**Background**

Server rooms and wiring closets often rely on a UPS that knows the state of its battery but not of the air around it. Operators want the UPS's network card to log the climate in the rack and to raise an alarm when a door opens or a leak relay trips. They need a small environmental monitoring probe that plugs into that card. We expect to sell 20,000 a year.

**Goals**

- Measure air temperature from 0 to 60 °C within 2.5 °C, and relative humidity from 20 to 80% within 6 points, in still air as well as in a draught.
- Watch two dry contacts. Their wires, 0.2 to 1.5 mm², are connected with a 3 mm screwdriver without opening the case.
- Lie on a shelf, stick to hook-and-loop tape, or hang on one 3 mm pan head screw (head 5.6 mm across, 2.4 mm high) with any of its four sides up.
- Show at a glance that it is running.
- Carry a serial number that can be read without opening it.
- Unplug by hand, without tools, while the UPS runs.

**Constraints**

- One category 5 patch cable with RJ45 plugs (IEC 60603-7) links it to the card. The cable carries serial data and 12 V, from which the probe may draw 30 mA.
- All cables leave on one side.
- At most 70 x 40 x 32 mm and 40 g, without the cable.
- A 50 N tug on the cable must neither unseat the plug nor shift the electronics.
- Indoor, dry air at 0 to 60 °C, in continuous duty. The case material must be of flame class V-0.

The designer's answer:

**What the air asks for**

The hard part is not reading a sensor but keeping the probe's own heat out of the reading. Humidity is stricter than temperature. A chip that runs 2.3 K warm in 25 °C air at 50% reads about 44%, because saturation pressure rises some 6% per kelvin. That error alone uses up the 6 points, and 2.3 K is my estimate for the main board's rise in still air. So the chip can't sit among the electronics.

A fan would solve it, but a small 12 V fan commonly takes more than the 30 mA I have. The air must drift through by itself. I also cut the heat at its source. At 0.06 W from 12 V the probe draws 5 mA. A linear regulator feeding the same 3.3 V load, about 15 mA, would burn 12 V x 15 mA = 0.18 W, three times as much. A step-down converter it is, to be placed at the far end of the board from the sensor. The model shows both boards bare, without such small parts.

**Fitting two connectors on one side**

The jack is 12.4 mm high and the four-pole terminal block 13.8 mm. Stacked, with two boards and two 2 mm walls, they need 26.2 + 3.2 + 4 = 33.4 mm, over the 32 mm limit. Side by side they take 15.2 + 20 mm with 3.4 mm between them, and one board carries both. A case screw stands beyond each end of the row, at 24 mm either side of the middle. With their 6.8 mm lower bosses and the 2.4 mm walls that comes to 59.6 mm, and I make the case 62 mm long. The depth is 35 mm: connectors in front, the sensor's pocket behind.

I put the board's underside 6 mm above the underside of the case, because the hanging screw's head has to enter beneath it.

**A pocket for the sensor**

The chip goes on its own upright board, 11 x 16 x 0.8 mm, on a four-way angled header. This holds it 22 mm above the shelf, about halfway between the sill of the rear vents and the roof. The board's face is about 4 mm behind the vents. Six vents give about 120 mm² of opening, and a grille of seven slots in the roof adds 12 mm².

Two things separate this corner from the warm one. A baffle hangs from the upper shell to 0.4 mm above the main board. A 1.6 mm slit in the main board leaves the header on a tongue 6.5 mm wide, joined at one end only. I estimate that about a sixth of the board's rise then reaches the chip, and that with the case's own warmth it runs up to 1 K warm in still air. A stored offset takes most of that off. All this is still to be measured.

**Two shells without slides**

At 20,000 a year the shells are injection moulded. Aluminium is out on mass: some 8,900 mm² of wall at 1.5 mm is already 36 g of the 40. It would also carry heat to the pocket. I use flame-retardant ABS V0 with walls of about 2 mm, and 2.4 mm at the joint.

A deep tub with a flat lid would turn the jack's opening into a closed hole in a side wall, which needs a slide in the mould. With the joint at half height, the jack's window and the four wire windows all run out to the joint, and each shell comes from a plain two-plate mould. The vents break over the rear top edge for the same reason, and the mould's halves shut on their backs at 3 degrees.

A lip on the lower shell seats in a 2 mm rebate of the upper one, with 0.15 mm of play a side. The 0.3 mm groove outside hides small mismatches.

**Holding the board against a tug**

Two ST2.2 x 19 screws come up from below, through the lower bosses and the board, into the upper bosses. Those bosses end 0.1 mm short of the board, so the lip seats first and the screws then draw them down onto it. Of 0.12 N m I expect 0.07 to form the thread. The remaining 0.05 N m / (0.2 x 2.2 mm) gives about 110 N. That is 12 MPa under the head and 9 MPa on the boss end, against the 40 MPa or so at which ABS yields when cool.

Two screws, two faces each and a friction of 0.2 hold up to 88 N against the 50 N tug, less the share of the clamping force that the lip takes. If the plastic relaxes, the board slides 0.1 mm to its two pegs, and its front edge meets the case wall after about 0.2 mm. It can't come out, but the brief allows no shift, so each screw must keep 63 N on the board.

**One screw, four ways up**

A keyhole serves one direction. I cut a cross instead, with a wide middle for the head and four arms for the shank. The floor inside rises at 10 degrees along each arm, so the head wedges within 4.5 mm of travel. A hood over the cross stops the head 4.3 mm in, and the solder leads end at 5.0 mm. The hood is moulded through the slot itself, again on 3 degree faces. The ramp thins the floor to about 1.3 mm beside the entry, which the probe's weight of 0.4 N hardly loads. A 50 N tug while it hangs is still to be worked out.

The cross lies 5.8 mm in front of the middle of the case. Its arms pass between the leads of jack and terminals, and the lamp stands behind it. Were it behind the middle, the probe would be top-heavy with the cables up, and with them to one side its weight would hang beside the screw. By the model's volumes the case and its contents are some 36 g at 1.5 mm in front of the middle, and the plug is 4.5 g at 25 mm. Together their centre of gravity is about 4 mm in front. After the full 4.5 mm of travel it hangs some 6 mm below the screw with the cables up, 3 mm with them down and 4 mm with them to one side. In that last case it is also 1.8 mm off the screw's line, towards the back, which the first 4 cm of cord, about 1.2 g, make up.

**Reaching the terminal screws**

A well in the roof stands over the four screws, 5.4 mm wide at its foot, over 3.6 mm holes in the block, so a 3 mm blade passes. A shallow scoop runs out through the end of the case and leads the driver in. Each cage opens 2.5 mm, enough for a 1.5 mm² wire.

The lamp is an ordinary 3 mm green one, run well below its rated 20 mA, on a 16 mm spacer, which puts its dome 0.2 mm proud of the roof. A funnel under its hole guides it in when the case is closed blind.

**Bought parts and assembly**

Jack, terminal block, lamp, spacer, header, screws and patch cable are all bought. Both circuit boards are FR4, drilled and routed in panels. The labels are die-cut white polyester, the serial number on the lower shell's back and the origin on the upper one's.

The header is soldered to the sensor board first. Jack, terminal block, lamp on its spacer and sensor board then go onto the main board from above. That assembly drops over the pegs in the lower shell, the upper shell comes down over it, and the two screws go in from below. Labels and cable come last.

**Check against the brief**

- Temperature within 2.5 °C and humidity within 6 points: to be tested, in still air and in a draught, where the stored offset overcorrects. At 80%, 1 K costs about 5 of the 6 points, so the chip's own error must be added up first.
- Two contacts, wired with the case shut: met, as the cages open 2.5 mm and close fully, for wires of 0.5 to 1.7 mm.
- Shelf or tape: met, on some 1,700 mm² of flat underside. One screw with any side up: to be tested. The cross takes the screw all four ways, and by the sum above the screw comes to rest higher than the centre of gravity each time, plug included. Whether the probe then stays straight against the pull of its cord is to be tested.
- Sign of life: met, by the lamp in the roof.
- Serial number outside: met, on the back.
- Unplugging by hand: met. The jack has its latch on top, and the latch's tail ends 7.3 mm in front of the case with nothing above it, so a finger reaches it. With the latch down the tail would be 6.5 mm above the shelf or wall, too little for a finger. Wired contacts also need a screwdriver before a swap.
- Supply: 5 mA calculated against 30 mA, to be measured.
- Cables on one side: met, as the RJ45 jack for the Cat 5e cable and the terminals both face front.
- Size: met, at 62 x 35.1 x 28.7 mm over label and lamp, against 70 x 40 x 32 mm.
- Mass: to be weighed. A like probe has 34 g, but this one's volumes add up to nearer the 40 g allowed. Solder and small parts come on top, and if they take it over, the 2 mm walls must be thinned.
- 50 N tug: to be tested on latch and board, also after a spell at 60 °C, when the screws' grip will have relaxed. If the board slides, its pegs must fit without play.
- Continuous duty at 0 to 60 °C: not shown yet. The small parts must be chosen for the heat inside.
- Flame class of the case: met only if the ABS grade is listed V-0 at 1 mm, as the thinnest walls are about 1.1 mm. The bars between the grille's slots are 1.1 mm wide to match, as bars of 0.6 mm would be thinner than the listing covers.

The baffle is the shell's awkward feature. It is 18.5 mm deep and tapers to 1.1 mm, so the mould needs a vented insert there.

design.py (build123d, millimetres) builds the pieces and their assembly, and ends with product, the parts list, where each made piece names the folder of its shop programs. Its other words: bodies: what moves as one, the first standing still; joins: how the copies of a body hold; joints: a tree, each at 0 in the pose drawn; after: joints that move first; holds_by: the pair that keeps a setting, or hand, or load; flexible: thin and springy; stops: copies that meet at the end of a range; couples: gears, screws, belts and cables; cables: drawn only; order: each copy with the way it comes from, and how far; show: about six seconds of the product at work; comes_out: pulls right out; flexes: a piece that bends as the hinge; bends: pressed aside as the other moves; yearly: how many are made in a year; spec: the ratings, loads, sizes and flows of such a product; tools: tool points with their payload.

FILE: design.py
"""UPS environmental monitoring probe: temperature, humidity and two dry contacts on one RJ45 cable."""
from math import radians, tan

from build123d import *


# Case: two like tubs, widest at the joint; x runs along the connector side, y to the back
LENGTH, DEPTH, HALF_H, REVEAL = 62, 35, 14.1, 0.3
CORNER_R, EDGE_R, DRAFT = 4.5, 1, 2
RIM_Z = HALF_H + REVEAL
WALL, RIM, INNER_DRAFT, INNER_R, RIB, RIB_DRAFT = 2, 2.4, 0.5, 0.5, 1.4, 0.5
SKIRT, LIP_PLAY, REBATE = 1.15, 0.15, 2
LIP_H = REVEAL + REBATE  # the lip seats in the rebate, and the reveal is only a groove outside it
KEY_X, KEY_W = 24, 4  # the upper wall stays full behind its gate, and keys into a gap in the lip
JACK_X, JACK_WINDOW_Z, JACK_WINDOW_W, JACK_WINDOW_H = -11, 7.3, 15.6, 13.2  # 0.2 or more clear of the jack all round
WIRE_WINDOW_W, WIRE_WINDOW_H, WINDOW_DRAFT = 3.5, 5, 1
SCOOP_R, SCOOP_DEPTH, SCOOP_X, SCOOP_BLEND = 7.5, 3, 0, 1.5
WELL_L, WELL_W, WELL_R, WELL_DEPTH, WELL_BLEND = 19.4, 5.6, 1, 6.8, 0.4
LED_AT, LED_HOLE, LED_DISH = (-2, 5.5), 3.3, 4
LED_FUNNEL = 0.7
GRILLE_AT, GRILLE_PITCH, GRILLE_ROW, GRILLE_SLOT, GRILLE_BLEND = (18.8, 3.7), 3.1, 2.1, (2, 1), 0.15
VENTS, VENT_X, VENT_PITCH, VENT_W, VENT_Y, VENT_H, VENT_BLEND, SHUT_OFF = 6, 13, 3.6, 2.3, 14.2, 11.2, 0.25, 3
BAFFLE_X, BAFFLE_Y, BAFFLE_CUT, BAFFLE_GAP = 1.3, -0.3, 8, 0.4
FRONT_RIBS, REAR_RIBS, RIB_REACH = (JACK_X, 7, 15), (-15, 5), 4

# Hanging slot for a 3 mm pan head screw (ISO 7049, head 5.6 x 2.4); its arms pass between the leads of jack, terminals and lamp
HANG_AT, HANG_ENTRY, HANG_W, HANG_L = (-0.6, -5.8), 6.8, 3.5, 16
HOOD_Z, HOOD_LEG = 4.3, 1.7  # a hood bridges the slot and keeps the head off the board
RAMP_R, RAMP_ANGLE = 7.5, 10  # the floor rises along each arm until it wedges the head

# Case screws DIN 7981 ST2.2 x 19 and their bosses; of 0.12 N m, 0.07 forms the thread and the rest clamps with 110 N
SCREWS = [(-24, 0), (24, 0)]
SCREW_D, SCREW_L, SCREW_HEAD_D, SCREW_HEAD_H = 2.2, 19, 4.2, 1.8
SCREW_HOLE, PILOT, LEAD_DEPTH, BOSS_D = 2.5, 1.8, 10, 4.6
BOSS_DRAW = 0.1  # the lip seats first, and the screws draw the bosses this much further onto the board
SEAT_Z, SEAT_D, SEAT_BOSS_D = 4.4, 4.6, 6.8

# Board
BOARD_L, BOARD_W, BOARD_T, BOARD_R, BOARD_Z = 56, 29.6, 1.6, 2, 6
BOARD_TOP = BOARD_Z + BOARD_T
SLIT_X, SLIT_Y, SLIT_W = 12.5, 7.5, 1.6
PEGS, PEG_D, PEG_H, PEG_LEAD, PEG_HOLE, PEG_POST = [(-25, 12), (16, 3)], 1.8, 2.2, 0.3, 2, 3.2
LEAD_TIP = 1  # as clipped
LEAD_L = BOARD_T + LEAD_TIP

# Sensor board: it stands on the tongue on an angled 2.54 mm pin header, and holds the chip up behind a vent
SENSOR_AT, SENSOR_Z = (VENT_X + 1.5 * VENT_PITCH, 11.5), 22
CARD_W, CARD_H, CARD_T, CARD_R, CARD_FOOT = 11, 16, 0.8, 1, 3
HEADER_WAYS, HEADER_PITCH, HEADER_REACH, HEADER_PIN, HEADER_HOLE = 4, 2.54, 4.04, 0.64, 1
HEADER_X = [(k - (HEADER_WAYS - 1) / 2) * HEADER_PITCH for k in range(HEADER_WAYS)]
HEADER_Z = BOARD_TOP + HEADER_REACH

# Jack: RJ45 to IEC 60603-7, latch up; jack and plug are drawn latch down and turned over, so the jack's heights run from its top
LATCH_UP = (0, 180, 0)
JACK_W, JACK_H, JACK_D, JACK_Y = 15.2, 12.4, 17.8, -17.1
MOUTH_W, MOUTH_H, MOUTH_D, SILL, MOUTH_LEAD = 11.9, 6.8, 8.5, 3.5, 0.7
LATCH_SLOT, TAIL_SLOT, CATCH_D, CATCH_Z, JACK_FLOOR, NOSE_D = 6.3, 4.06, 2.4, 1.8, 0.5, 10.8
WAYS, WAY_PITCH, COMB_W, COMB_Z = 8, 1.02, 0.56, (5.5, 11.4)
FINGER_W, FINGER_T, FINGER_ROOT, FINGER_TIP = 0.45, 0.35, (1.5, 11.05), (10.3, 8.85)
POST_HOLE, POST_L, JACK_PIN_HOLE, JACK_PIN_D = 3.2, 3.3, 0.76, 0.46
POSTS = [(side * 5.715, 7.62) for side in (-1, 1)]
PIN_PITCH, PIN_Y = 1.27, 13.97
JACK_PINS = [((k - (WAYS - 1) / 2) * PIN_PITCH, PIN_Y + k % 2 * 2 * PIN_PITCH) for k in range(WAYS)]

# Patch cable: RJ45 plug to IEC 60603-7; heights from the latch's side of its body
PLUG_W, PLUG_H, PLUG_L, HEEL_H, HEEL_L = 11.68, 6.6, 21, 7.9, 4.3
LATCH_W, TAIL_W, SHOULDER, LATCH_L, LATCH_T = 6.1, 3.25, 5.89, 16.2, 0.8
NOSE_L, NOSE_DROP, LATCH_ANGLE, LATCH_PRESS = 1.5, 1.4, 11.5, 13
BLADE_T, BLADE_L, BLADE_TOP, BLADE_SET, BLADE_SLOT_L = 0.35, 3, 6, 0.5, 4.3
CORE_D, CORE_Z, TONGUE, CRIMP, CRIMP_AT = 1.1, 3.6, (10, 4.6, 9), (9.5, 2.5, 0.4), 18.5
BOOT_SECTIONS = [(0, PLUG_W, 0.8), (7.5, 9.6, 2.5), (18, 8.2, 3.8)]  # along, width, corner
GROOVES, GROOVE_AT, GROOVE_PITCH, GROOVE_W, GROOVE_ROOT, SPINE = 5, 11.9, 2.2, 1.1, 6, 1.2
BOOT_L, BOOT_Z, CORD_D = BOOT_SECTIONS[-1][0], PLUG_H - HEEL_H / 2, 5.2

# Terminal block: four rising cages at 5 mm; heights from the board
POLES, POLE_PITCH, TERMINAL_AT = 4, 5, (10, -8.7)
POLE_X = [(k - (POLES - 1) / 2) * POLE_PITCH for k in range(POLES)]
BLOCK_FRONT, BLOCK_BACK, BLOCK_H = 4.6, 5.2, 13.8
PORT_W, PORT_H, PORT_Z, FUNNEL_W, FUNNEL_H, FUNNEL_D = 2.6, 3, 2.5, 4.2, 5.2, 1.6
CAGE_W, CAGE_D, CAGE_FLOOR, CAGE_ROOF, CAGE_LIFT, CAGE_PLAY = 3.8, 4.4, 0.8, 1.6, 2.5, 0.1
BAR_W, BAR_T, BAR_BACK, POLE_PIN, POLE_HOLE = 2.4, 0.8, 3.4, 0.8, 1.3
BAR_Z = PORT_Z + CAGE_LIFT
CAGE_TOP = BAR_Z + BAR_T + CAGE_PLAY + CAGE_ROOF
CLAMP_D, CLAMP_PITCH, CLAMP_L, HEAD_D, HEAD_H, HEAD_SLOT, COLLAR_D = 2.5, 0.45, 4.4, 3.9, 2.4, 0.7, 3.6  # M2.5
HEAD_Z = BAR_Z + BAR_T + CLAMP_L

# Lamp
LED_D, LED_H, FLANGE_D, FLANGE_H = 3, 5.1, 3.8, 1
LED_PITCH, LED_LEAD, LED_LEAD_HOLE, SPACER_D, SPACER_H = 2.54, 0.5, 0.9, 4.5, 16

# Labels on the back: length, height, x, distance from the joint
LABEL_T, LABEL_R = 0.1, 0.7
SERIAL_LABEL, ORIGIN_LABEL = (43, 9.5, 0, 0.4), (22, 6, -10.5, 0.2)

UP, DOWN = (Align.CENTER, Align.CENTER, Align.MIN), (Align.CENTER, Align.CENTER, Align.MAX)
INWARD, OUTWARD = (Align.CENTER, Align.MIN, Align.MIN), (Align.CENTER, Align.MAX, Align.MIN)
VENT_BACKS = Plane((VENT_X, VENT_Y, HALF_H), (1, 0, 0), (0, -1, 0)).rotated((SHUT_OFF, 0, 0))


def level(z):
    return Plane.XY.offset(z)


def outline(inset=0):
    """The case's plan at the joint, set in from the outside."""
    return RectangleRounded(LENGTH - 2 * inset, DEPTH - 2 * inset, CORNER_R - inset)


def notch(x, width, foot, mouth):
    """A window in the front wall, from its foot out through the joint."""
    flare = abs(mouth - foot) * tan(radians(WINDOW_DRAFT))
    with BuildPart() as window:
        with BuildSketch(Plane.XZ.offset(DEPTH / 2)), Locations((x, 0)):
            Polygon((-width / 2, foot), (width / 2, foot), (width / 2 + flare, mouth), (-width / 2 - flare, mouth), align=None)
        extrude(amount=2 * WALL, dir=(0, 1, 0))
    return window.part


def key(width, foot, mouth):
    """A notch's shape in the rear wall: the upper shell's key, and the gap for it in the lip."""
    return Rot(0, 0, 180) * notch(-KEY_X, width, foot, mouth)


def cross(length, height):
    """The hanging slot's shape; the mould's halves shut on its flanks."""
    with BuildPart() as prism:
        with BuildSketch(), Locations(HANG_AT):
            Rectangle(HANG_ENTRY, HANG_ENTRY, rotation=45)
            Rectangle(length, HANG_W)
            Rectangle(HANG_W, length)
        extrude(amount=height, taper=SHUT_OFF)
    return prism.part


def lower_outside():
    """The lower shell before it is hollowed."""
    with BuildPart() as tub:
        with BuildSketch(level(HALF_H)):
            outline()
        extrude(amount=-HALF_H, taper=DRAFT)
        fillet(tub.edges().group_by(Axis.Z)[0], EDGE_R)
        # hanging slot and screw seats
        add(cross(HANG_L, HOOD_Z), mode=Mode.SUBTRACT)
        with BuildSketch(), Locations(*SCREWS):
            Circle(SEAT_D / 2)
        extrude(amount=SEAT_Z, taper=RIB_DRAFT, mode=Mode.SUBTRACT)
        with BuildSketch(level(SEAT_Z)), Locations(*SCREWS):
            Circle(SCREW_HOLE / 2)
        extrude(amount=BOARD_Z - SEAT_Z, mode=Mode.SUBTRACT)
    return tub.part


def make_lower_shell():
    with BuildPart() as room:
        with BuildSketch(level(HALF_H)) as mouth:
            outline(RIM)
        extrude(amount=WALL - HALF_H, taper=INNER_DRAFT)
        extrude(mouth.sketch, amount=LIP_H, taper=-RIB_DRAFT)
        # bosses, posts and ribs that bear the board
        rib_y = DEPTH / 2 - WALL - RIB_REACH / 2
        with BuildSketch(level(BOARD_Z)):
            with Locations(*SCREWS):
                Circle(SEAT_BOSS_D / 2)
            with Locations(*PEGS):
                Circle(PEG_POST / 2)
            with Locations(*[(x, -rib_y) for x in FRONT_RIBS], *[(x, rib_y) for x in REAR_RIBS]):
                Rectangle(RIB, RIB_REACH)
        extrude(amount=-BOARD_Z, taper=-RIB_DRAFT, mode=Mode.SUBTRACT)
        fillet(room.edges().group_by(Axis.Z)[0], INNER_R)
        # the hanging slot's ramp and hood
        with Locations((*HANG_AT, WALL)):
            Cone(0, RAMP_R, RAMP_R * tan(radians(RAMP_ANGLE)), align=DOWN)
        add(cross(HANG_L + 2 * HOOD_LEG, BOARD_Z), mode=Mode.SUBTRACT)
    with BuildPart() as pegs:  # they place the board
        with BuildSketch(level(BOARD_Z)), Locations(*PEGS):
            Circle(PEG_D / 2)
        extrude(amount=PEG_H)
        chamfer(pegs.edges().group_by(Axis.Z)[-1], PEG_LEAD)
    with BuildPart() as shell:
        add(lower_outside())
        with BuildSketch(level(HALF_H)):
            outline(SKIRT + LIP_PLAY)
        extrude(amount=LIP_H, taper=RIB_DRAFT)
        add(room.part, mode=Mode.SUBTRACT)
        add(pegs.part)
        add(notch(JACK_X, JACK_WINDOW_W, JACK_WINDOW_Z, HALF_H + LIP_H), mode=Mode.SUBTRACT)
        for x in POLE_X:
            add(notch(TERMINAL_AT[0] + x, WIRE_WINDOW_W, HALF_H - WIRE_WINDOW_H, HALF_H + LIP_H), mode=Mode.SUBTRACT)
        add(key(KEY_W + 2 * LIP_PLAY, HALF_H, HALF_H + LIP_H), mode=Mode.SUBTRACT)
    return shell.part


def scoop(radius):
    """A round-ended rod along the terminals, out through the right end."""
    with BuildPart() as rod:
        with BuildSketch(Plane.XZ):
            with BuildLine():
                CenterArc((0, 0), radius, 90, 90)
                Polyline((-radius, 0), (LENGTH, 0), (LENGTH, radius), (0, radius))
            make_face()
        revolve(axis=Axis.X)
    return Pos(SCOOP_X, TERMINAL_AT[1], HALF_H - SCOOP_DEPTH + SCOOP_R) * rod.part


def upper_outside():
    """The upper shell before it is hollowed; its rim lies at z = 0."""
    with BuildPart() as tub:
        with BuildSketch():
            outline()
        extrude(amount=HALF_H, taper=DRAFT)
        add(scoop(SCOOP_R), mode=Mode.SUBTRACT)
        fillet(tub.edges(Select.NEW).group_by(Axis.Z)[-1], SCOOP_BLEND)
        sides = tub.faces().filter_by(lambda face: face.bounding_box().min.Z < EDGE_R)
        roof = (tub.faces() - sides).edges()
        fillet([edge for edge in sides.edges() if edge in roof], EDGE_R)
        # screwdriver well over the terminals
        with BuildSketch(level(HALF_H)), Locations(TERMINAL_AT):
            RectangleRounded(WELL_L, WELL_W, WELL_R)
        extrude(amount=-WELL_DEPTH, taper=WINDOW_DRAFT, mode=Mode.SUBTRACT)
        fillet(tub.edges(Select.NEW), WELL_BLEND)
        # lamp hole and grille
        with Locations((*LED_AT, HALF_H)):
            CounterSinkHole(LED_HOLE / 2, LED_DISH / 2, WALL - LED_FUNNEL, 90)
        with BuildSketch(level(HALF_H)), Locations(GRILLE_AT):
            with GridLocations(GRILLE_PITCH, 1, 3, 1):
                SlotOverall(*GRILLE_SLOT)
            with GridLocations(GRILLE_PITCH, 2 * GRILLE_ROW, 2, 2):
                SlotOverall(*GRILLE_SLOT)
        extrude(amount=-WALL, taper=RIB_DRAFT, mode=Mode.SUBTRACT)
        fillet(tub.edges(Select.LAST).group_by(Axis.Z)[-1], GRILLE_BLEND)
        # vents over the rear edge; the mould's halves shut on their sloping backs
        with BuildSketch(VENT_BACKS), GridLocations(VENT_PITCH, 1, VENTS, 1):
            Trapezoid(VENT_W + 2 * VENT_H * tan(radians(RIB_DRAFT)), 2 * VENT_H, 90 - RIB_DRAFT, rotation=180)
        extrude(amount=-2 * WALL, mode=Mode.SUBTRACT)
        fillet(tub.edges(Select.NEW), VENT_BLEND)
    return tub.part


def make_upper_shell():
    ceiling, board = HALF_H - WALL, BOARD_TOP - RIM_Z
    boss_end = board + BOSS_DRAW
    with BuildPart() as ribs:  # the baffle round the sensor's pocket, and the screws' bosses
        with BuildSketch(level(ceiling)):
            with BuildLine():
                Polyline((BAFFLE_X, DEPTH / 2 - WALL), (BAFFLE_X, BAFFLE_Y + BAFFLE_CUT),
                         (BAFFLE_X + BAFFLE_CUT, BAFFLE_Y), (LENGTH / 2 - WALL, BAFFLE_Y))
                offset(amount=RIB / 2)
            make_face()
        extrude(amount=board + BAFFLE_GAP - ceiling, taper=RIB_DRAFT)
        with BuildSketch(level(boss_end)), Locations(*SCREWS):
            Circle(BOSS_D / 2)
        extrude(amount=ceiling - boss_end, taper=-RIB_DRAFT)
    with BuildPart() as room:
        with BuildSketch():
            outline(RIM)
        extrude(amount=ceiling, taper=INNER_DRAFT)
        add(ribs.part, mode=Mode.SUBTRACT)
        fillet(room.edges().group_by(Axis.Z)[-1], INNER_R)
        add(scoop(SCOOP_R + WALL), mode=Mode.SUBTRACT)
        with BuildSketch(level(HALF_H - WELL_DEPTH)), Locations(TERMINAL_AT):  # the well's wall
            RectangleRounded(WELL_L + 2 * RIB, WELL_W + 2 * RIB, WELL_R + RIB)
        extrude(amount=WELL_DEPTH, taper=-WINDOW_DRAFT, mode=Mode.SUBTRACT)
        with BuildSketch(VENT_BACKS):  # the bars reach in to the vents' backs, so no steel shuts on their flanks
            Trapezoid((VENTS + 1) * VENT_PITCH - VENT_W, 2 * VENT_H, 90 - RIB_DRAFT, rotation=180)
        extrude(amount=-2 * WALL, mode=Mode.SUBTRACT)
        with Locations((*LED_AT, ceiling)):  # a funnel leads the lamp into its hole
            Cone(LED_HOLE / 2 + LED_FUNNEL, LED_HOLE / 2, LED_FUNNEL, align=UP)
    with BuildPart() as lip_room:  # the rebate, and the way past the lower shell's wall
        with BuildSketch():
            outline(SKIRT)
        extrude(amount=REBATE, taper=RIB_DRAFT)
        with BuildSketch():
            outline()
        extrude(amount=board)
        with BuildSketch(level(REBATE)):
            outline(RIM + BAFFLE_GAP)
        extrude(amount=board - REBATE, taper=INNER_DRAFT, mode=Mode.SUBTRACT)
        add(key(KEY_W, 0, REBATE), mode=Mode.SUBTRACT)
    with BuildPart() as shell:
        add(upper_outside())
        add(room.part, mode=Mode.SUBTRACT)
        add(ribs.part)
        for diameter, start, end in ((SCREW_HOLE, boss_end, boss_end + LEAD_DEPTH), (PILOT, boss_end + LEAD_DEPTH, ceiling)):
            with BuildSketch(level(start)), Locations(*SCREWS):
                Circle(diameter / 2)
            extrude(amount=end - start, taper=RIB_DRAFT, mode=Mode.SUBTRACT)
        add(lip_room.part, mode=Mode.SUBTRACT)
        add(notch(JACK_X, JACK_WINDOW_W, JACK_WINDOW_Z + JACK_WINDOW_H - RIM_Z, 0), mode=Mode.SUBTRACT)
    return shell.part


def make_board():
    """The bare board."""
    with BuildPart() as board:
        with BuildSketch():
            RectangleRounded(BOARD_L, BOARD_W, BOARD_R)
            with Locations((BOARD_L / 2, SLIT_Y)):  # parts the sensor's tongue from the rest
                SlotCenterToCenter(BOARD_L - 2 * SLIT_X, SLIT_W, mode=Mode.SUBTRACT)
        extrude(amount=BOARD_T)
        with Locations(*SCREWS):
            Hole(SCREW_HOLE / 2)
        with Locations(*PEGS):
            Hole(PEG_HOLE / 2)
        with Locations((JACK_X, JACK_Y)):
            with Locations(*POSTS):
                Hole(POST_HOLE / 2)
            with Locations(*JACK_PINS):
                Hole(JACK_PIN_HOLE / 2)
        with Locations(TERMINAL_AT), GridLocations(POLE_PITCH, 1, POLES, 1):
            Hole(POLE_HOLE / 2)
        with Locations(LED_AT), GridLocations(LED_PITCH, 1, 2, 1):
            Hole(LED_LEAD_HOLE / 2)
        with Locations(SENSOR_AT), GridLocations(HEADER_PITCH, 1, HEADER_WAYS, 1):
            Hole(HEADER_HOLE / 2)
    return board.part


def make_sensor_board():
    """The bare board; the header's holes lie on the x axis."""
    with BuildPart() as card:
        with BuildSketch(), Locations((0, CARD_H / 2 - CARD_FOOT)):
            RectangleRounded(CARD_W, CARD_H, CARD_R)
        extrude(amount=CARD_T)
        with GridLocations(HEADER_PITCH, 1, HEADER_WAYS, 1):
            Hole(HEADER_HOLE / 2)
    return card.part


def make_label(size):
    with BuildPart() as label:
        with BuildSketch():
            RectangleRounded(*size[:2], LABEL_R)
        extrude(amount=LABEL_T)
    return label.part


def make_serial_label():
    return make_label(SERIAL_LABEL)


def make_origin_label():
    return make_label(ORIGIN_LABEL)


# Bought parts
def make_jack():
    """Its face lies at y = 0."""
    with BuildPart() as body:
        Box(JACK_W, JACK_D, JACK_H, align=INWARD)
        with Locations((0, 0, SILL)):
            Box(MOUTH_W, MOUTH_D, MOUTH_H, align=INWARD, mode=Mode.SUBTRACT)
        chamfer(body.faces().sort_by(Axis.Y)[0].inner_wires()[0].edges(), MOUTH_LEAD)
        for width, y, z, end in ((TAIL_SLOT, 0, JACK_FLOOR, CATCH_D), (LATCH_SLOT, 0, CATCH_Z, CATCH_D), (LATCH_SLOT, CATCH_D, JACK_FLOOR, NOSE_D)):
            with Locations((0, y, z)):
                Box(width, end - y, COMB_Z[0] - z, align=INWARD, mode=Mode.SUBTRACT)
        with Locations((0, FINGER_ROOT[0], COMB_Z[0])), GridLocations(WAY_PITCH, 1, WAYS, 1):
            Box(COMB_W, NOSE_D - FINGER_ROOT[0], COMB_Z[1] - COMB_Z[0], align=INWARD, mode=Mode.SUBTRACT)
    with BuildPart() as jack:
        add(Location((0, 0, JACK_H), LATCH_UP) * body.part)
        with Locations(*POSTS):
            Cylinder(POST_HOLE / 2 - 0.05, POST_L, align=DOWN)
        with Locations(*JACK_PINS):
            Cylinder(JACK_PIN_D / 2, LEAD_L, align=DOWN)
    return jack.part


def make_jack_finger():
    """A contact spring, drawn a little into the blade that it presses on."""
    (y0, z0), (y1, z1) = FINGER_ROOT, FINGER_TIP
    with BuildPart() as finger:
        with BuildSketch(Plane.YZ):
            Polygon((y0, z0), (y1, z1), (y1, z1 + FINGER_T), (y0, z0 + FINGER_T), align=None)
        extrude(amount=FINGER_W / 2, both=True)
    return finger.part


def make_plug():
    """The front of its body lies at y = 0."""
    with BuildPart() as plug:
        Box(PLUG_W, PLUG_L, PLUG_H, align=OUTWARD)
        with Locations((0, -PLUG_L, PLUG_H - HEEL_H)):
            Box(PLUG_W, HEEL_L, HEEL_H, align=INWARD)
        with Locations((0, 0, -NOSE_DROP)):
            Box(LATCH_W, NOSE_L, 2 * NOSE_DROP, align=INWARD)
        with Locations((0, 0, CORE_Z)), GridLocations(WAY_PITCH, 1, WAYS, 1):
            Box(COMB_W, BLADE_SLOT_L, PLUG_H, align=OUTWARD, mode=Mode.SUBTRACT)
        add(make_cores(), mode=Mode.SUBTRACT)
        with BuildSketch(Plane.XZ.offset(PLUG_L)), Locations((0, CORE_Z)):
            Rectangle(*TONGUE[:2])
        extrude(amount=-TONGUE[2], mode=Mode.SUBTRACT)
        with Locations((0, -CRIMP_AT, PLUG_H)):
            Box(*CRIMP, align=DOWN, mode=Mode.SUBTRACT)
    return plug.part

def make_plug_latch():
    """It springs from the plug's nose."""
    with BuildPart() as latch:
        for width, length in ((LATCH_W, SHOULDER), (TAIL_W, LATCH_L)):
            end = -NOSE_DROP - length * tan(radians(LATCH_ANGLE))
            with BuildSketch(Plane.YZ):
                Polygon((0, -NOSE_DROP), (0, LATCH_T - NOSE_DROP), (-length, end + LATCH_T), (-length, end), align=None)
            extrude(amount=width / 2, both=True)
    return latch.part


def make_plug_blade():
    with BuildPart() as blade:
        with Locations((0, -BLADE_SET, CORE_Z + CORE_D / 2)):
            Box(BLADE_T, BLADE_L, BLADE_TOP - CORE_Z - CORE_D / 2, align=OUTWARD)
    return blade.part


def make_cores():
    """The cord's eight insulated cores, side by side in the clear plug."""
    with BuildPart() as cores:
        with BuildSketch(Plane.XZ.offset(BLADE_SET)), Locations((0, CORE_Z)), GridLocations(WAY_PITCH, 1, WAYS, 1):
            Circle(CORE_D / 2)
        extrude(amount=PLUG_L - TONGUE[2] - BLADE_SET)
    return cores.part

def make_boot():
    """It meets the plug at y = 0, and its axis is the cord's."""
    with BuildPart() as boot:
        for along, width, corner in BOOT_SECTIONS:
            with BuildSketch(Plane.XZ.offset(along)):
                RectangleRounded(width, HEEL_H, corner)
        loft(ruled=True)
        for k in range(GROOVES):
            with BuildSketch(Plane.XZ.offset(GROOVE_AT + (k - (GROOVES - 1) / 2) * GROOVE_PITCH)):
                Circle(PLUG_W)
                Circle(GROOVE_ROOT / 2, mode=Mode.SUBTRACT)
                Rectangle(2 * PLUG_W + 1, SPINE, mode=Mode.SUBTRACT)
            extrude(amount=GROOVE_W / 2, both=True, mode=Mode.SUBTRACT)
        with BuildSketch(Plane.XZ), Locations((0, CORE_Z - BOOT_Z)):
            Rectangle(*TONGUE[:2])
        extrude(amount=-TONGUE[2])
    return boot.part


def make_terminal_contact():
    """The bar that the wire is drawn against, bent down behind the cage to its solder pin."""
    with BuildPart() as contact:
        with BuildSketch(Plane.YZ):
            front, back, top = -CAGE_D / 2, BAR_BACK - BAR_T, BAR_Z + BAR_T
            Polygon((front, top), (front, BAR_Z), (back, BAR_Z), (back, BAR_T), (-POLE_PIN / 2, BAR_T), (-POLE_PIN / 2, 0), (BAR_BACK, 0), (BAR_BACK, top), align=None)
        extrude(amount=BAR_W / 2, both=True)
        Box(POLE_PIN, POLE_PIN, LEAD_L, align=DOWN)
    return contact.part


def make_terminal_block():
    contact, cage_z = make_terminal_contact(), PORT_Z - CAGE_FLOOR
    with BuildPart() as block:
        with Locations((0, -BLOCK_FRONT)):
            Box(POLES * POLE_PITCH, BLOCK_FRONT + BLOCK_BACK, BLOCK_H, align=INWARD)
        for x in POLE_X:
            for y, size in ((BLOCK_FRONT, (FUNNEL_W, FUNNEL_H)), (BLOCK_FRONT - FUNNEL_D, (PORT_W, PORT_H)), (0, (PORT_W, PORT_H))):
                with BuildSketch(Plane.XZ.offset(y)), Locations((x, PORT_Z + PORT_H / 2)):
                    Rectangle(*size)
            loft(ruled=True, mode=Mode.SUBTRACT)
        with GridLocations(POLE_PITCH, 1, POLES, 1):
            add(contact, mode=Mode.SUBTRACT)
            with Locations((0, 0, cage_z)):
                Box(CAGE_W + 2 * CAGE_PLAY, CAGE_D + 2 * CAGE_PLAY, HEAD_Z - cage_z, align=UP, mode=Mode.SUBTRACT)
            with Locations((0, 0, HEAD_Z)):
                Cylinder(HEAD_D / 2 + CAGE_PLAY, HEAD_H + CAGE_PLAY, align=UP, mode=Mode.SUBTRACT)
                Cylinder(COLLAR_D / 2, BLOCK_H, align=UP, mode=Mode.SUBTRACT)
    return block.part


def make_terminal_cage():
    """Open, on the block's floor."""
    with BuildPart() as cage:
        with Locations((0, 0, PORT_Z - CAGE_FLOOR)):
            Box(CAGE_W, CAGE_D, CAGE_TOP - PORT_Z + CAGE_FLOOR, align=UP)
        with Locations((0, 0, PORT_Z)):
            Box(PORT_W, CAGE_D, CAGE_TOP - CAGE_ROOF - PORT_Z, align=UP, mode=Mode.SUBTRACT)
        with Locations((0, 0, CAGE_TOP)):
            Hole(CLAMP_D / 2, CAGE_ROOF)
    return cage.part


def make_terminal_screw():
    with BuildPart() as screw:
        Cylinder(HEAD_D / 2, HEAD_H, align=UP)
        Cylinder(CLAMP_D / 2, CLAMP_L, align=DOWN)
        with Locations((0, 0, HEAD_H)):
            Box(HEAD_D, HEAD_SLOT, HEAD_H / 2, align=DOWN, mode=Mode.SUBTRACT)
    return screw.part


def make_lamp():
    with BuildPart() as lamp:
        Cylinder(LED_D / 2, LED_H, align=UP)
        fillet(lamp.edges().sort_by(Axis.Z)[-1], LED_D / 2 - 0.1)
        Cylinder(FLANGE_D / 2, FLANGE_H, align=UP)
        with GridLocations(LED_PITCH, 1, 2, 1):
            Box(LED_LEAD, LED_LEAD, SPACER_H + LEAD_L, align=DOWN)
    return lamp.part


def make_lamp_spacer():
    with BuildPart() as spacer:
        Cylinder(SPACER_D / 2, SPACER_H, align=UP)
        with GridLocations(LED_PITCH, 1, 2, 1):
            Hole(LED_LEAD_HOLE / 2)
    return spacer.part


def make_header_pin():
    """Up through the board, and bent forward through the sensor board."""
    with BuildPart() as pin:
        with Locations((0, 0, -LEAD_L)):
            Box(HEADER_PIN, HEADER_PIN, LEAD_L + HEADER_REACH + HEADER_PIN / 2, align=UP)
        with Locations((0, 0, HEADER_REACH - HEADER_PIN / 2)):
            Box(HEADER_PIN, HEADER_PITCH / 2 + CARD_T + LEAD_TIP, HEADER_PIN, align=OUTWARD)
    return pin.part


def make_header():
    with BuildPart() as header:
        Box(HEADER_WAYS * HEADER_PITCH, HEADER_PITCH, HEADER_PITCH, align=UP)
        with GridLocations(HEADER_PITCH, 1, HEADER_WAYS, 1):
            Box(HEADER_PIN, HEADER_PIN, HEADER_PITCH, align=UP, mode=Mode.SUBTRACT)
    return header.part


def make_case_screw():
    with BuildPart() as screw:
        Cylinder(SCREW_HEAD_D / 2, SCREW_HEAD_H, align=UP)
        fillet(screw.edges().sort_by(Axis.Z)[-1], SCREW_HEAD_H / 2)
        Cylinder(SCREW_D / 2, SCREW_L, align=DOWN)
        chamfer(screw.edges().sort_by(Axis.Z)[0], SCREW_D * 0.4)
    return screw.part


def on_back(size, side):
    """A label's place on the sloping rear wall, above (1) or below (-1) the joint."""
    _, height, x, gap = size
    return Location((x, DEPTH / 2, RIM_Z if side > 0 else HALF_H), (side * DRAFT - 90, 0, 0)) * Pos(0, -side * (gap + height / 2))


def posed(*point):
    """A point or direction of the case, as the product stands."""
    return list((POSE * Pos(*point)).position)


POSE = Rot(0, 0, -90)  # the connectors face -x
JACK_AT = Vector(JACK_X, JACK_Y, BOARD_TOP)
PLUG_AT = JACK_AT + (0, MOUTH_D, JACK_H - SILL - (MOUTH_H - PLUG_H) / 2)
BOOT_AT = PLUG_AT - (0, PLUG_L, BOOT_Z)
HEADER_AT = Vector(*SENSOR_AT, BOARD_TOP)
CARD_AT = HEADER_AT + (0, -HEADER_PITCH / 2 - CARD_T, HEADER_REACH)
WAY_X = [(k - (WAYS - 1) / 2) * WAY_PITCH for k in range(WAYS)]
POLES_AT = [Vector(TERMINAL_AT[0] + x, TERMINAL_AT[1], BOARD_TOP) for x in POLE_X]

if __name__ == "__main__":
    finger, blade, pin, screw = make_jack_finger(), make_plug_blade(), make_header_pin(), make_case_screw()
    contact, cage, clamp = make_terminal_contact(), make_terminal_cage(), make_terminal_screw()
    assembly = Compound(children=[
        POSE * make_lower_shell(),  # Lower shell-1
        POSE * Location((0, 0, RIM_Z)) * make_upper_shell(),  # Upper shell-1
        POSE * Location((0, 0, BOARD_Z)) * make_board(),  # Board-1
        POSE * Location(CARD_AT, (-90, 0, 180)) * make_sensor_board(),  # Sensor board-1
        POSE * Location(HEADER_AT) * make_header(),  # Header-1
        *[POSE * Location(HEADER_AT + (x, 0, 0)) * pin for x in HEADER_X],  # Header pin
        POSE * on_back(SERIAL_LABEL, -1) * make_serial_label(),  # Serial label-1
        POSE * on_back(ORIGIN_LABEL, 1) * make_origin_label(),  # Origin label-1
        POSE * Location(JACK_AT) * make_jack(),  # Jack-1
        *[POSE * Location(JACK_AT + (x, 0, JACK_H), LATCH_UP) * finger for x in WAY_X],  # Jack finger
        POSE * Location((*TERMINAL_AT, BOARD_TOP)) * make_terminal_block(),  # Terminal block-1
        *[POSE * Location(at) * contact for at in POLES_AT],  # Terminal contact
        *[POSE * Location(at) * cage for at in POLES_AT],  # Terminal cage
        *[POSE * Location(at + (0, 0, HEAD_Z)) * clamp for at in POLES_AT],  # Terminal screw
        POSE * Location((*LED_AT, BOARD_TOP)) * make_lamp_spacer(),  # Lamp spacer-1
        POSE * Location((*LED_AT, BOARD_TOP + SPACER_H)) * make_lamp(),  # Lamp-1
        *[POSE * Location((*at, SEAT_Z), (180, 0, 0)) * screw for at in SCREWS],  # Case screw
        POSE * Location(PLUG_AT, LATCH_UP) * make_plug(),  # Plug-1
        POSE * Location(PLUG_AT, LATCH_UP) * make_plug_latch(),  # Plug latch-1
        *[POSE * Location(PLUG_AT + (x, 0, 0), LATCH_UP) * blade for x in WAY_X],  # Plug blade
        POSE * Location(PLUG_AT, LATCH_UP) * make_cores(),  # Cores-1
        POSE * Location(BOOT_AT, LATCH_UP) * make_boot(),  # Boot-1
    ])


def copies(name, count):
    return [f"{name}-{k + 1}" for k in range(count)]


JACK, TERMINAL, CABLE = "RJ45 jack 8P8C, right angle, latch up, unshielded", "screw terminal block 4 x 5 mm, 1.5 mm2", "patch cable Cat 5e 2 m with moulded RJ45 plugs"
HEADER = "pin header 1 x 4, 2.54 mm, right angle"
POLE_NUMBERS, HEADER_PINS = range(1, POLES + 1), copies("Header pin", HEADER_WAYS)
PLUG_COPIES = ["Plug-1", "Boot-1", "Cores-1", *copies("Plug blade", WAYS)]
TURNS = 360 * CAGE_LIFT / CLAMP_PITCH
CORD_AT, OUT = BOOT_AT - (0, BOOT_L, 0), posed(0, -1, 0)

product = {
    "name": "UPS environmental monitoring probe",
    "yearly": 20000,
    "pieces": {
        "Lower shell": {"folder": "lower_shell", "material": "ABS V0", "finish": "black plastic"},
        "Upper shell": {"folder": "upper_shell", "material": "ABS V0", "finish": "black plastic"},
        "Board": {"folder": "board", "material": "FR4", "finish": "green plastic"},
        "Sensor board": {"folder": "sensor_board", "material": "FR4", "finish": "black plastic"},
        "Serial label": {"folder": "serial_label", "material": "PET", "finish": "white plastic"},
        "Origin label": {"folder": "origin_label", "material": "PET", "finish": "white plastic"},
        "Jack": {"bought": JACK, "material": "PBT-GF30 V0", "finish": "black plastic"},  # its solder pins are metal, and one with the fingers
        "Jack finger": {"bought": JACK, "material": "phosphor bronze", "finish": "gold", "flexible": True},
        "Terminal block": {"bought": TERMINAL, "material": "PA6 V0", "finish": "#5fc072 plastic"},
        "Terminal contact": {"bought": TERMINAL, "material": "brass C260", "finish": "tin"},
        "Terminal cage": {"bought": TERMINAL, "material": "brass C360", "finish": "nickel",
                          "threads": [{"male": False, "d": CLAMP_D, "pitch": CLAMP_PITCH, "from": [0, 0, CAGE_TOP], "to": [0, 0, CAGE_TOP - CAGE_ROOF]}]},
        "Terminal screw": {"bought": TERMINAL, "material": "cold-heading steel C10C", "finish": "zinc steel",
                           "threads": [{"male": True, "d": CLAMP_D, "pitch": CLAMP_PITCH, "from": [0, 0, 0], "to": [0, 0, -CLAMP_L]}]},
        "Header": {"bought": HEADER, "material": "PBT-GF30 V0", "finish": "black plastic"},
        "Header pin": {"bought": HEADER, "material": "brass C260", "finish": "tin"},
        "Lamp": {"bought": "green LED lamp 3 mm, 2.1 V 20 mA, long leads", "finish": "#2f8f4e plastic", "grams": 0.2},
        "Lamp spacer": {"bought": "nylon spacer 4.5 x 16 for two leads", "material": "PA6", "finish": "black plastic"},
        "Case screw": {"bought": "TAPPING 2.2x19"},  # it has a PH0 cross recess
        "Plug": {"bought": CABLE, "material": "PC", "finish": "clear"},
        "Plug latch": {"bought": CABLE, "material": "PC", "finish": "clear", "flexible": True},  # one moulding with the plug
        "Plug blade": {"bought": CABLE, "material": "phosphor bronze", "finish": "gold"},
        "Cores": {"bought": CABLE, "material": "copper", "finish": "#c8d8e8 plastic"},  # eight wires, each insulated and pierced by its blade
        "Boot": {"bought": CABLE, "material": "PVC", "finish": "black plastic"},
    },
    "bodies": {"case": ["Lower shell-1"], "plug": PLUG_COPIES, "latch": ["Plug latch-1"],
               **{f"screw {n}": [f"Terminal screw-{n}"] for n in POLE_NUMBERS},
               **{f"cage {n}": [f"Terminal cage-{n}"] for n in POLE_NUMBERS}},
    "joins": [["Jack-1", "Board-1", "solder"], ["Lamp-1", "Board-1", "solder"],
              *[[c, "Board-1", "solder"] for c in copies("Terminal contact", POLES)],
              *[[c, board, "solder"] for c in HEADER_PINS for board in ("Board-1", "Sensor board-1")],
              ["Serial label-1", "Lower shell-1", "glue"], ["Origin label-1", "Upper shell-1", "glue"]],  # self-adhesive
    "joints": [
        {"name": "unplug", "type": "slide", "on": "case", "moves": "plug", "at": posed(PLUG_AT), "axis": OUT, "range": [0, 16],
         "after": {"latch": LATCH_PRESS}, "comes_out": True, "holds_by": ["Plug latch-1", "Jack-1"]},
        {"name": "latch", "type": "hinge", "on": "plug", "moves": "latch", "at": posed(PLUG_AT + (0, 0, NOSE_DROP - LATCH_T / 2)), "axis": posed(1, 0, 0),
         "range": [0, LATCH_PRESS], "flexes": "Plug latch-1"},  # it bends along its length and springs back
        *[{"name": f"tighten {n}", "type": "hinge", "on": "case", "moves": f"screw {n}", "at": posed(at + (0, 0, HEAD_Z)), "axis": [0, 0, -1], "range": [0, TURNS]}
          for n, at in enumerate(POLES_AT, 1)],
        *[{"name": f"clamp {n}", "type": "slide", "on": "case", "moves": f"cage {n}", "at": posed(at + (0, 0, PORT_Z)), "axis": [0, 0, 1], "range": [0, CAGE_LIFT]}
          for n, at in enumerate(POLES_AT, 1)]],
    "couples": [{"follows": f"clamp {n}", "drive": f"tighten {n}", "ratio": CLAMP_PITCH / 360, "between": [f"Terminal cage-{n}", f"Terminal screw-{n}"]} for n in POLE_NUMBERS],
    "stops": [{"joint": "unplug", "at": 0, "between": ["Plug-1", "Jack-1"]},
              *[{"joint": f"clamp {n}", "at": 0, "between": [f"Terminal cage-{n}", "Terminal block-1"]} for n in POLE_NUMBERS],
              *[{"joint": f"clamp {n}", "at": CAGE_LIFT, "between": [f"Terminal cage-{n}", f"Terminal contact-{n}"]} for n in POLE_NUMBERS]],
    "bends": [[f"Jack finger-{k + 1}", f"Plug blade-{k + 1}"] for k in range(WAYS)],
    # the cord is 2 m long and ends in a second plug
    "cables": [{"d": CORD_D, "finish": "black rubber", "through": [["plug", posed(CORD_AT), OUT], ["plug", posed(CORD_AT + (0, -25, 3)), posed(0, -1, 0.2)]]}],
    "order": [
        {"put": ["Lower shell-1"]},
        {"group": "sensor", "steps": [
            {"put": ["Sensor board-1"]},
            {"put": ["Header-1", *HEADER_PINS], "from": posed(0, 1, 0), "travel": 10}]},
        {"group": "electronics", "steps": [
            {"put": ["Board-1"]},
            {"put": ["Jack-1", *copies("Jack finger", WAYS)], "from": [0, 0, 1], "travel": 10},
            {"put": ["Terminal block-1", *[c for name in ("contact", "cage", "screw") for c in copies(f"Terminal {name}", POLES)]], "from": [0, 0, 1], "travel": 20},
            {"put": ["Lamp spacer-1"], "from": [0, 0, 1], "travel": 20},
            {"put": ["Lamp-1"], "from": [0, 0, 1], "travel": 25},
            {"put": ["@sensor"], "from": [0, 0, 1], "travel": 25}]},
        {"put": ["@electronics"], "from": [0, 0, 1], "travel": 20},
        {"put": ["Upper shell-1"], "from": [0, 0, 1], "travel": 30},
        {"put": copies("Case screw", 2), "from": [0, 0, -1], "travel": 25},
        {"put": ["Serial label-1", "Origin label-1"], "from": posed(0, 1, 0), "travel": 10},
        {"put": [*PLUG_COPIES, "Plug latch-1"], "from": OUT, "travel": 16}],
    "show": [{"move": {"latch": LATCH_PRESS}, "seconds": 0.5}, {"move": {"unplug": 16}, "seconds": 1},
             {"move": {f"tighten {n}": TURNS for n in POLE_NUMBERS}, "seconds": 2},
             {"move": {"unplug": 0}, "seconds": 1}, {"move": {"latch": 0}, "seconds": 0.3}, {"light": True, "seconds": 1.5}],
    "spec": {"size": [LENGTH, None, RIM_Z + HALF_H], "grams": 34, "volts": 12, "watts": 0.06,
             "mates": [["Jack-1", "RJ45 jack"], ["Plug-1", "RJ45 plug"]],
             "swap": {"pull": OUT, "grip": "Boot-1", "release": "latch", "tools": False}},
}
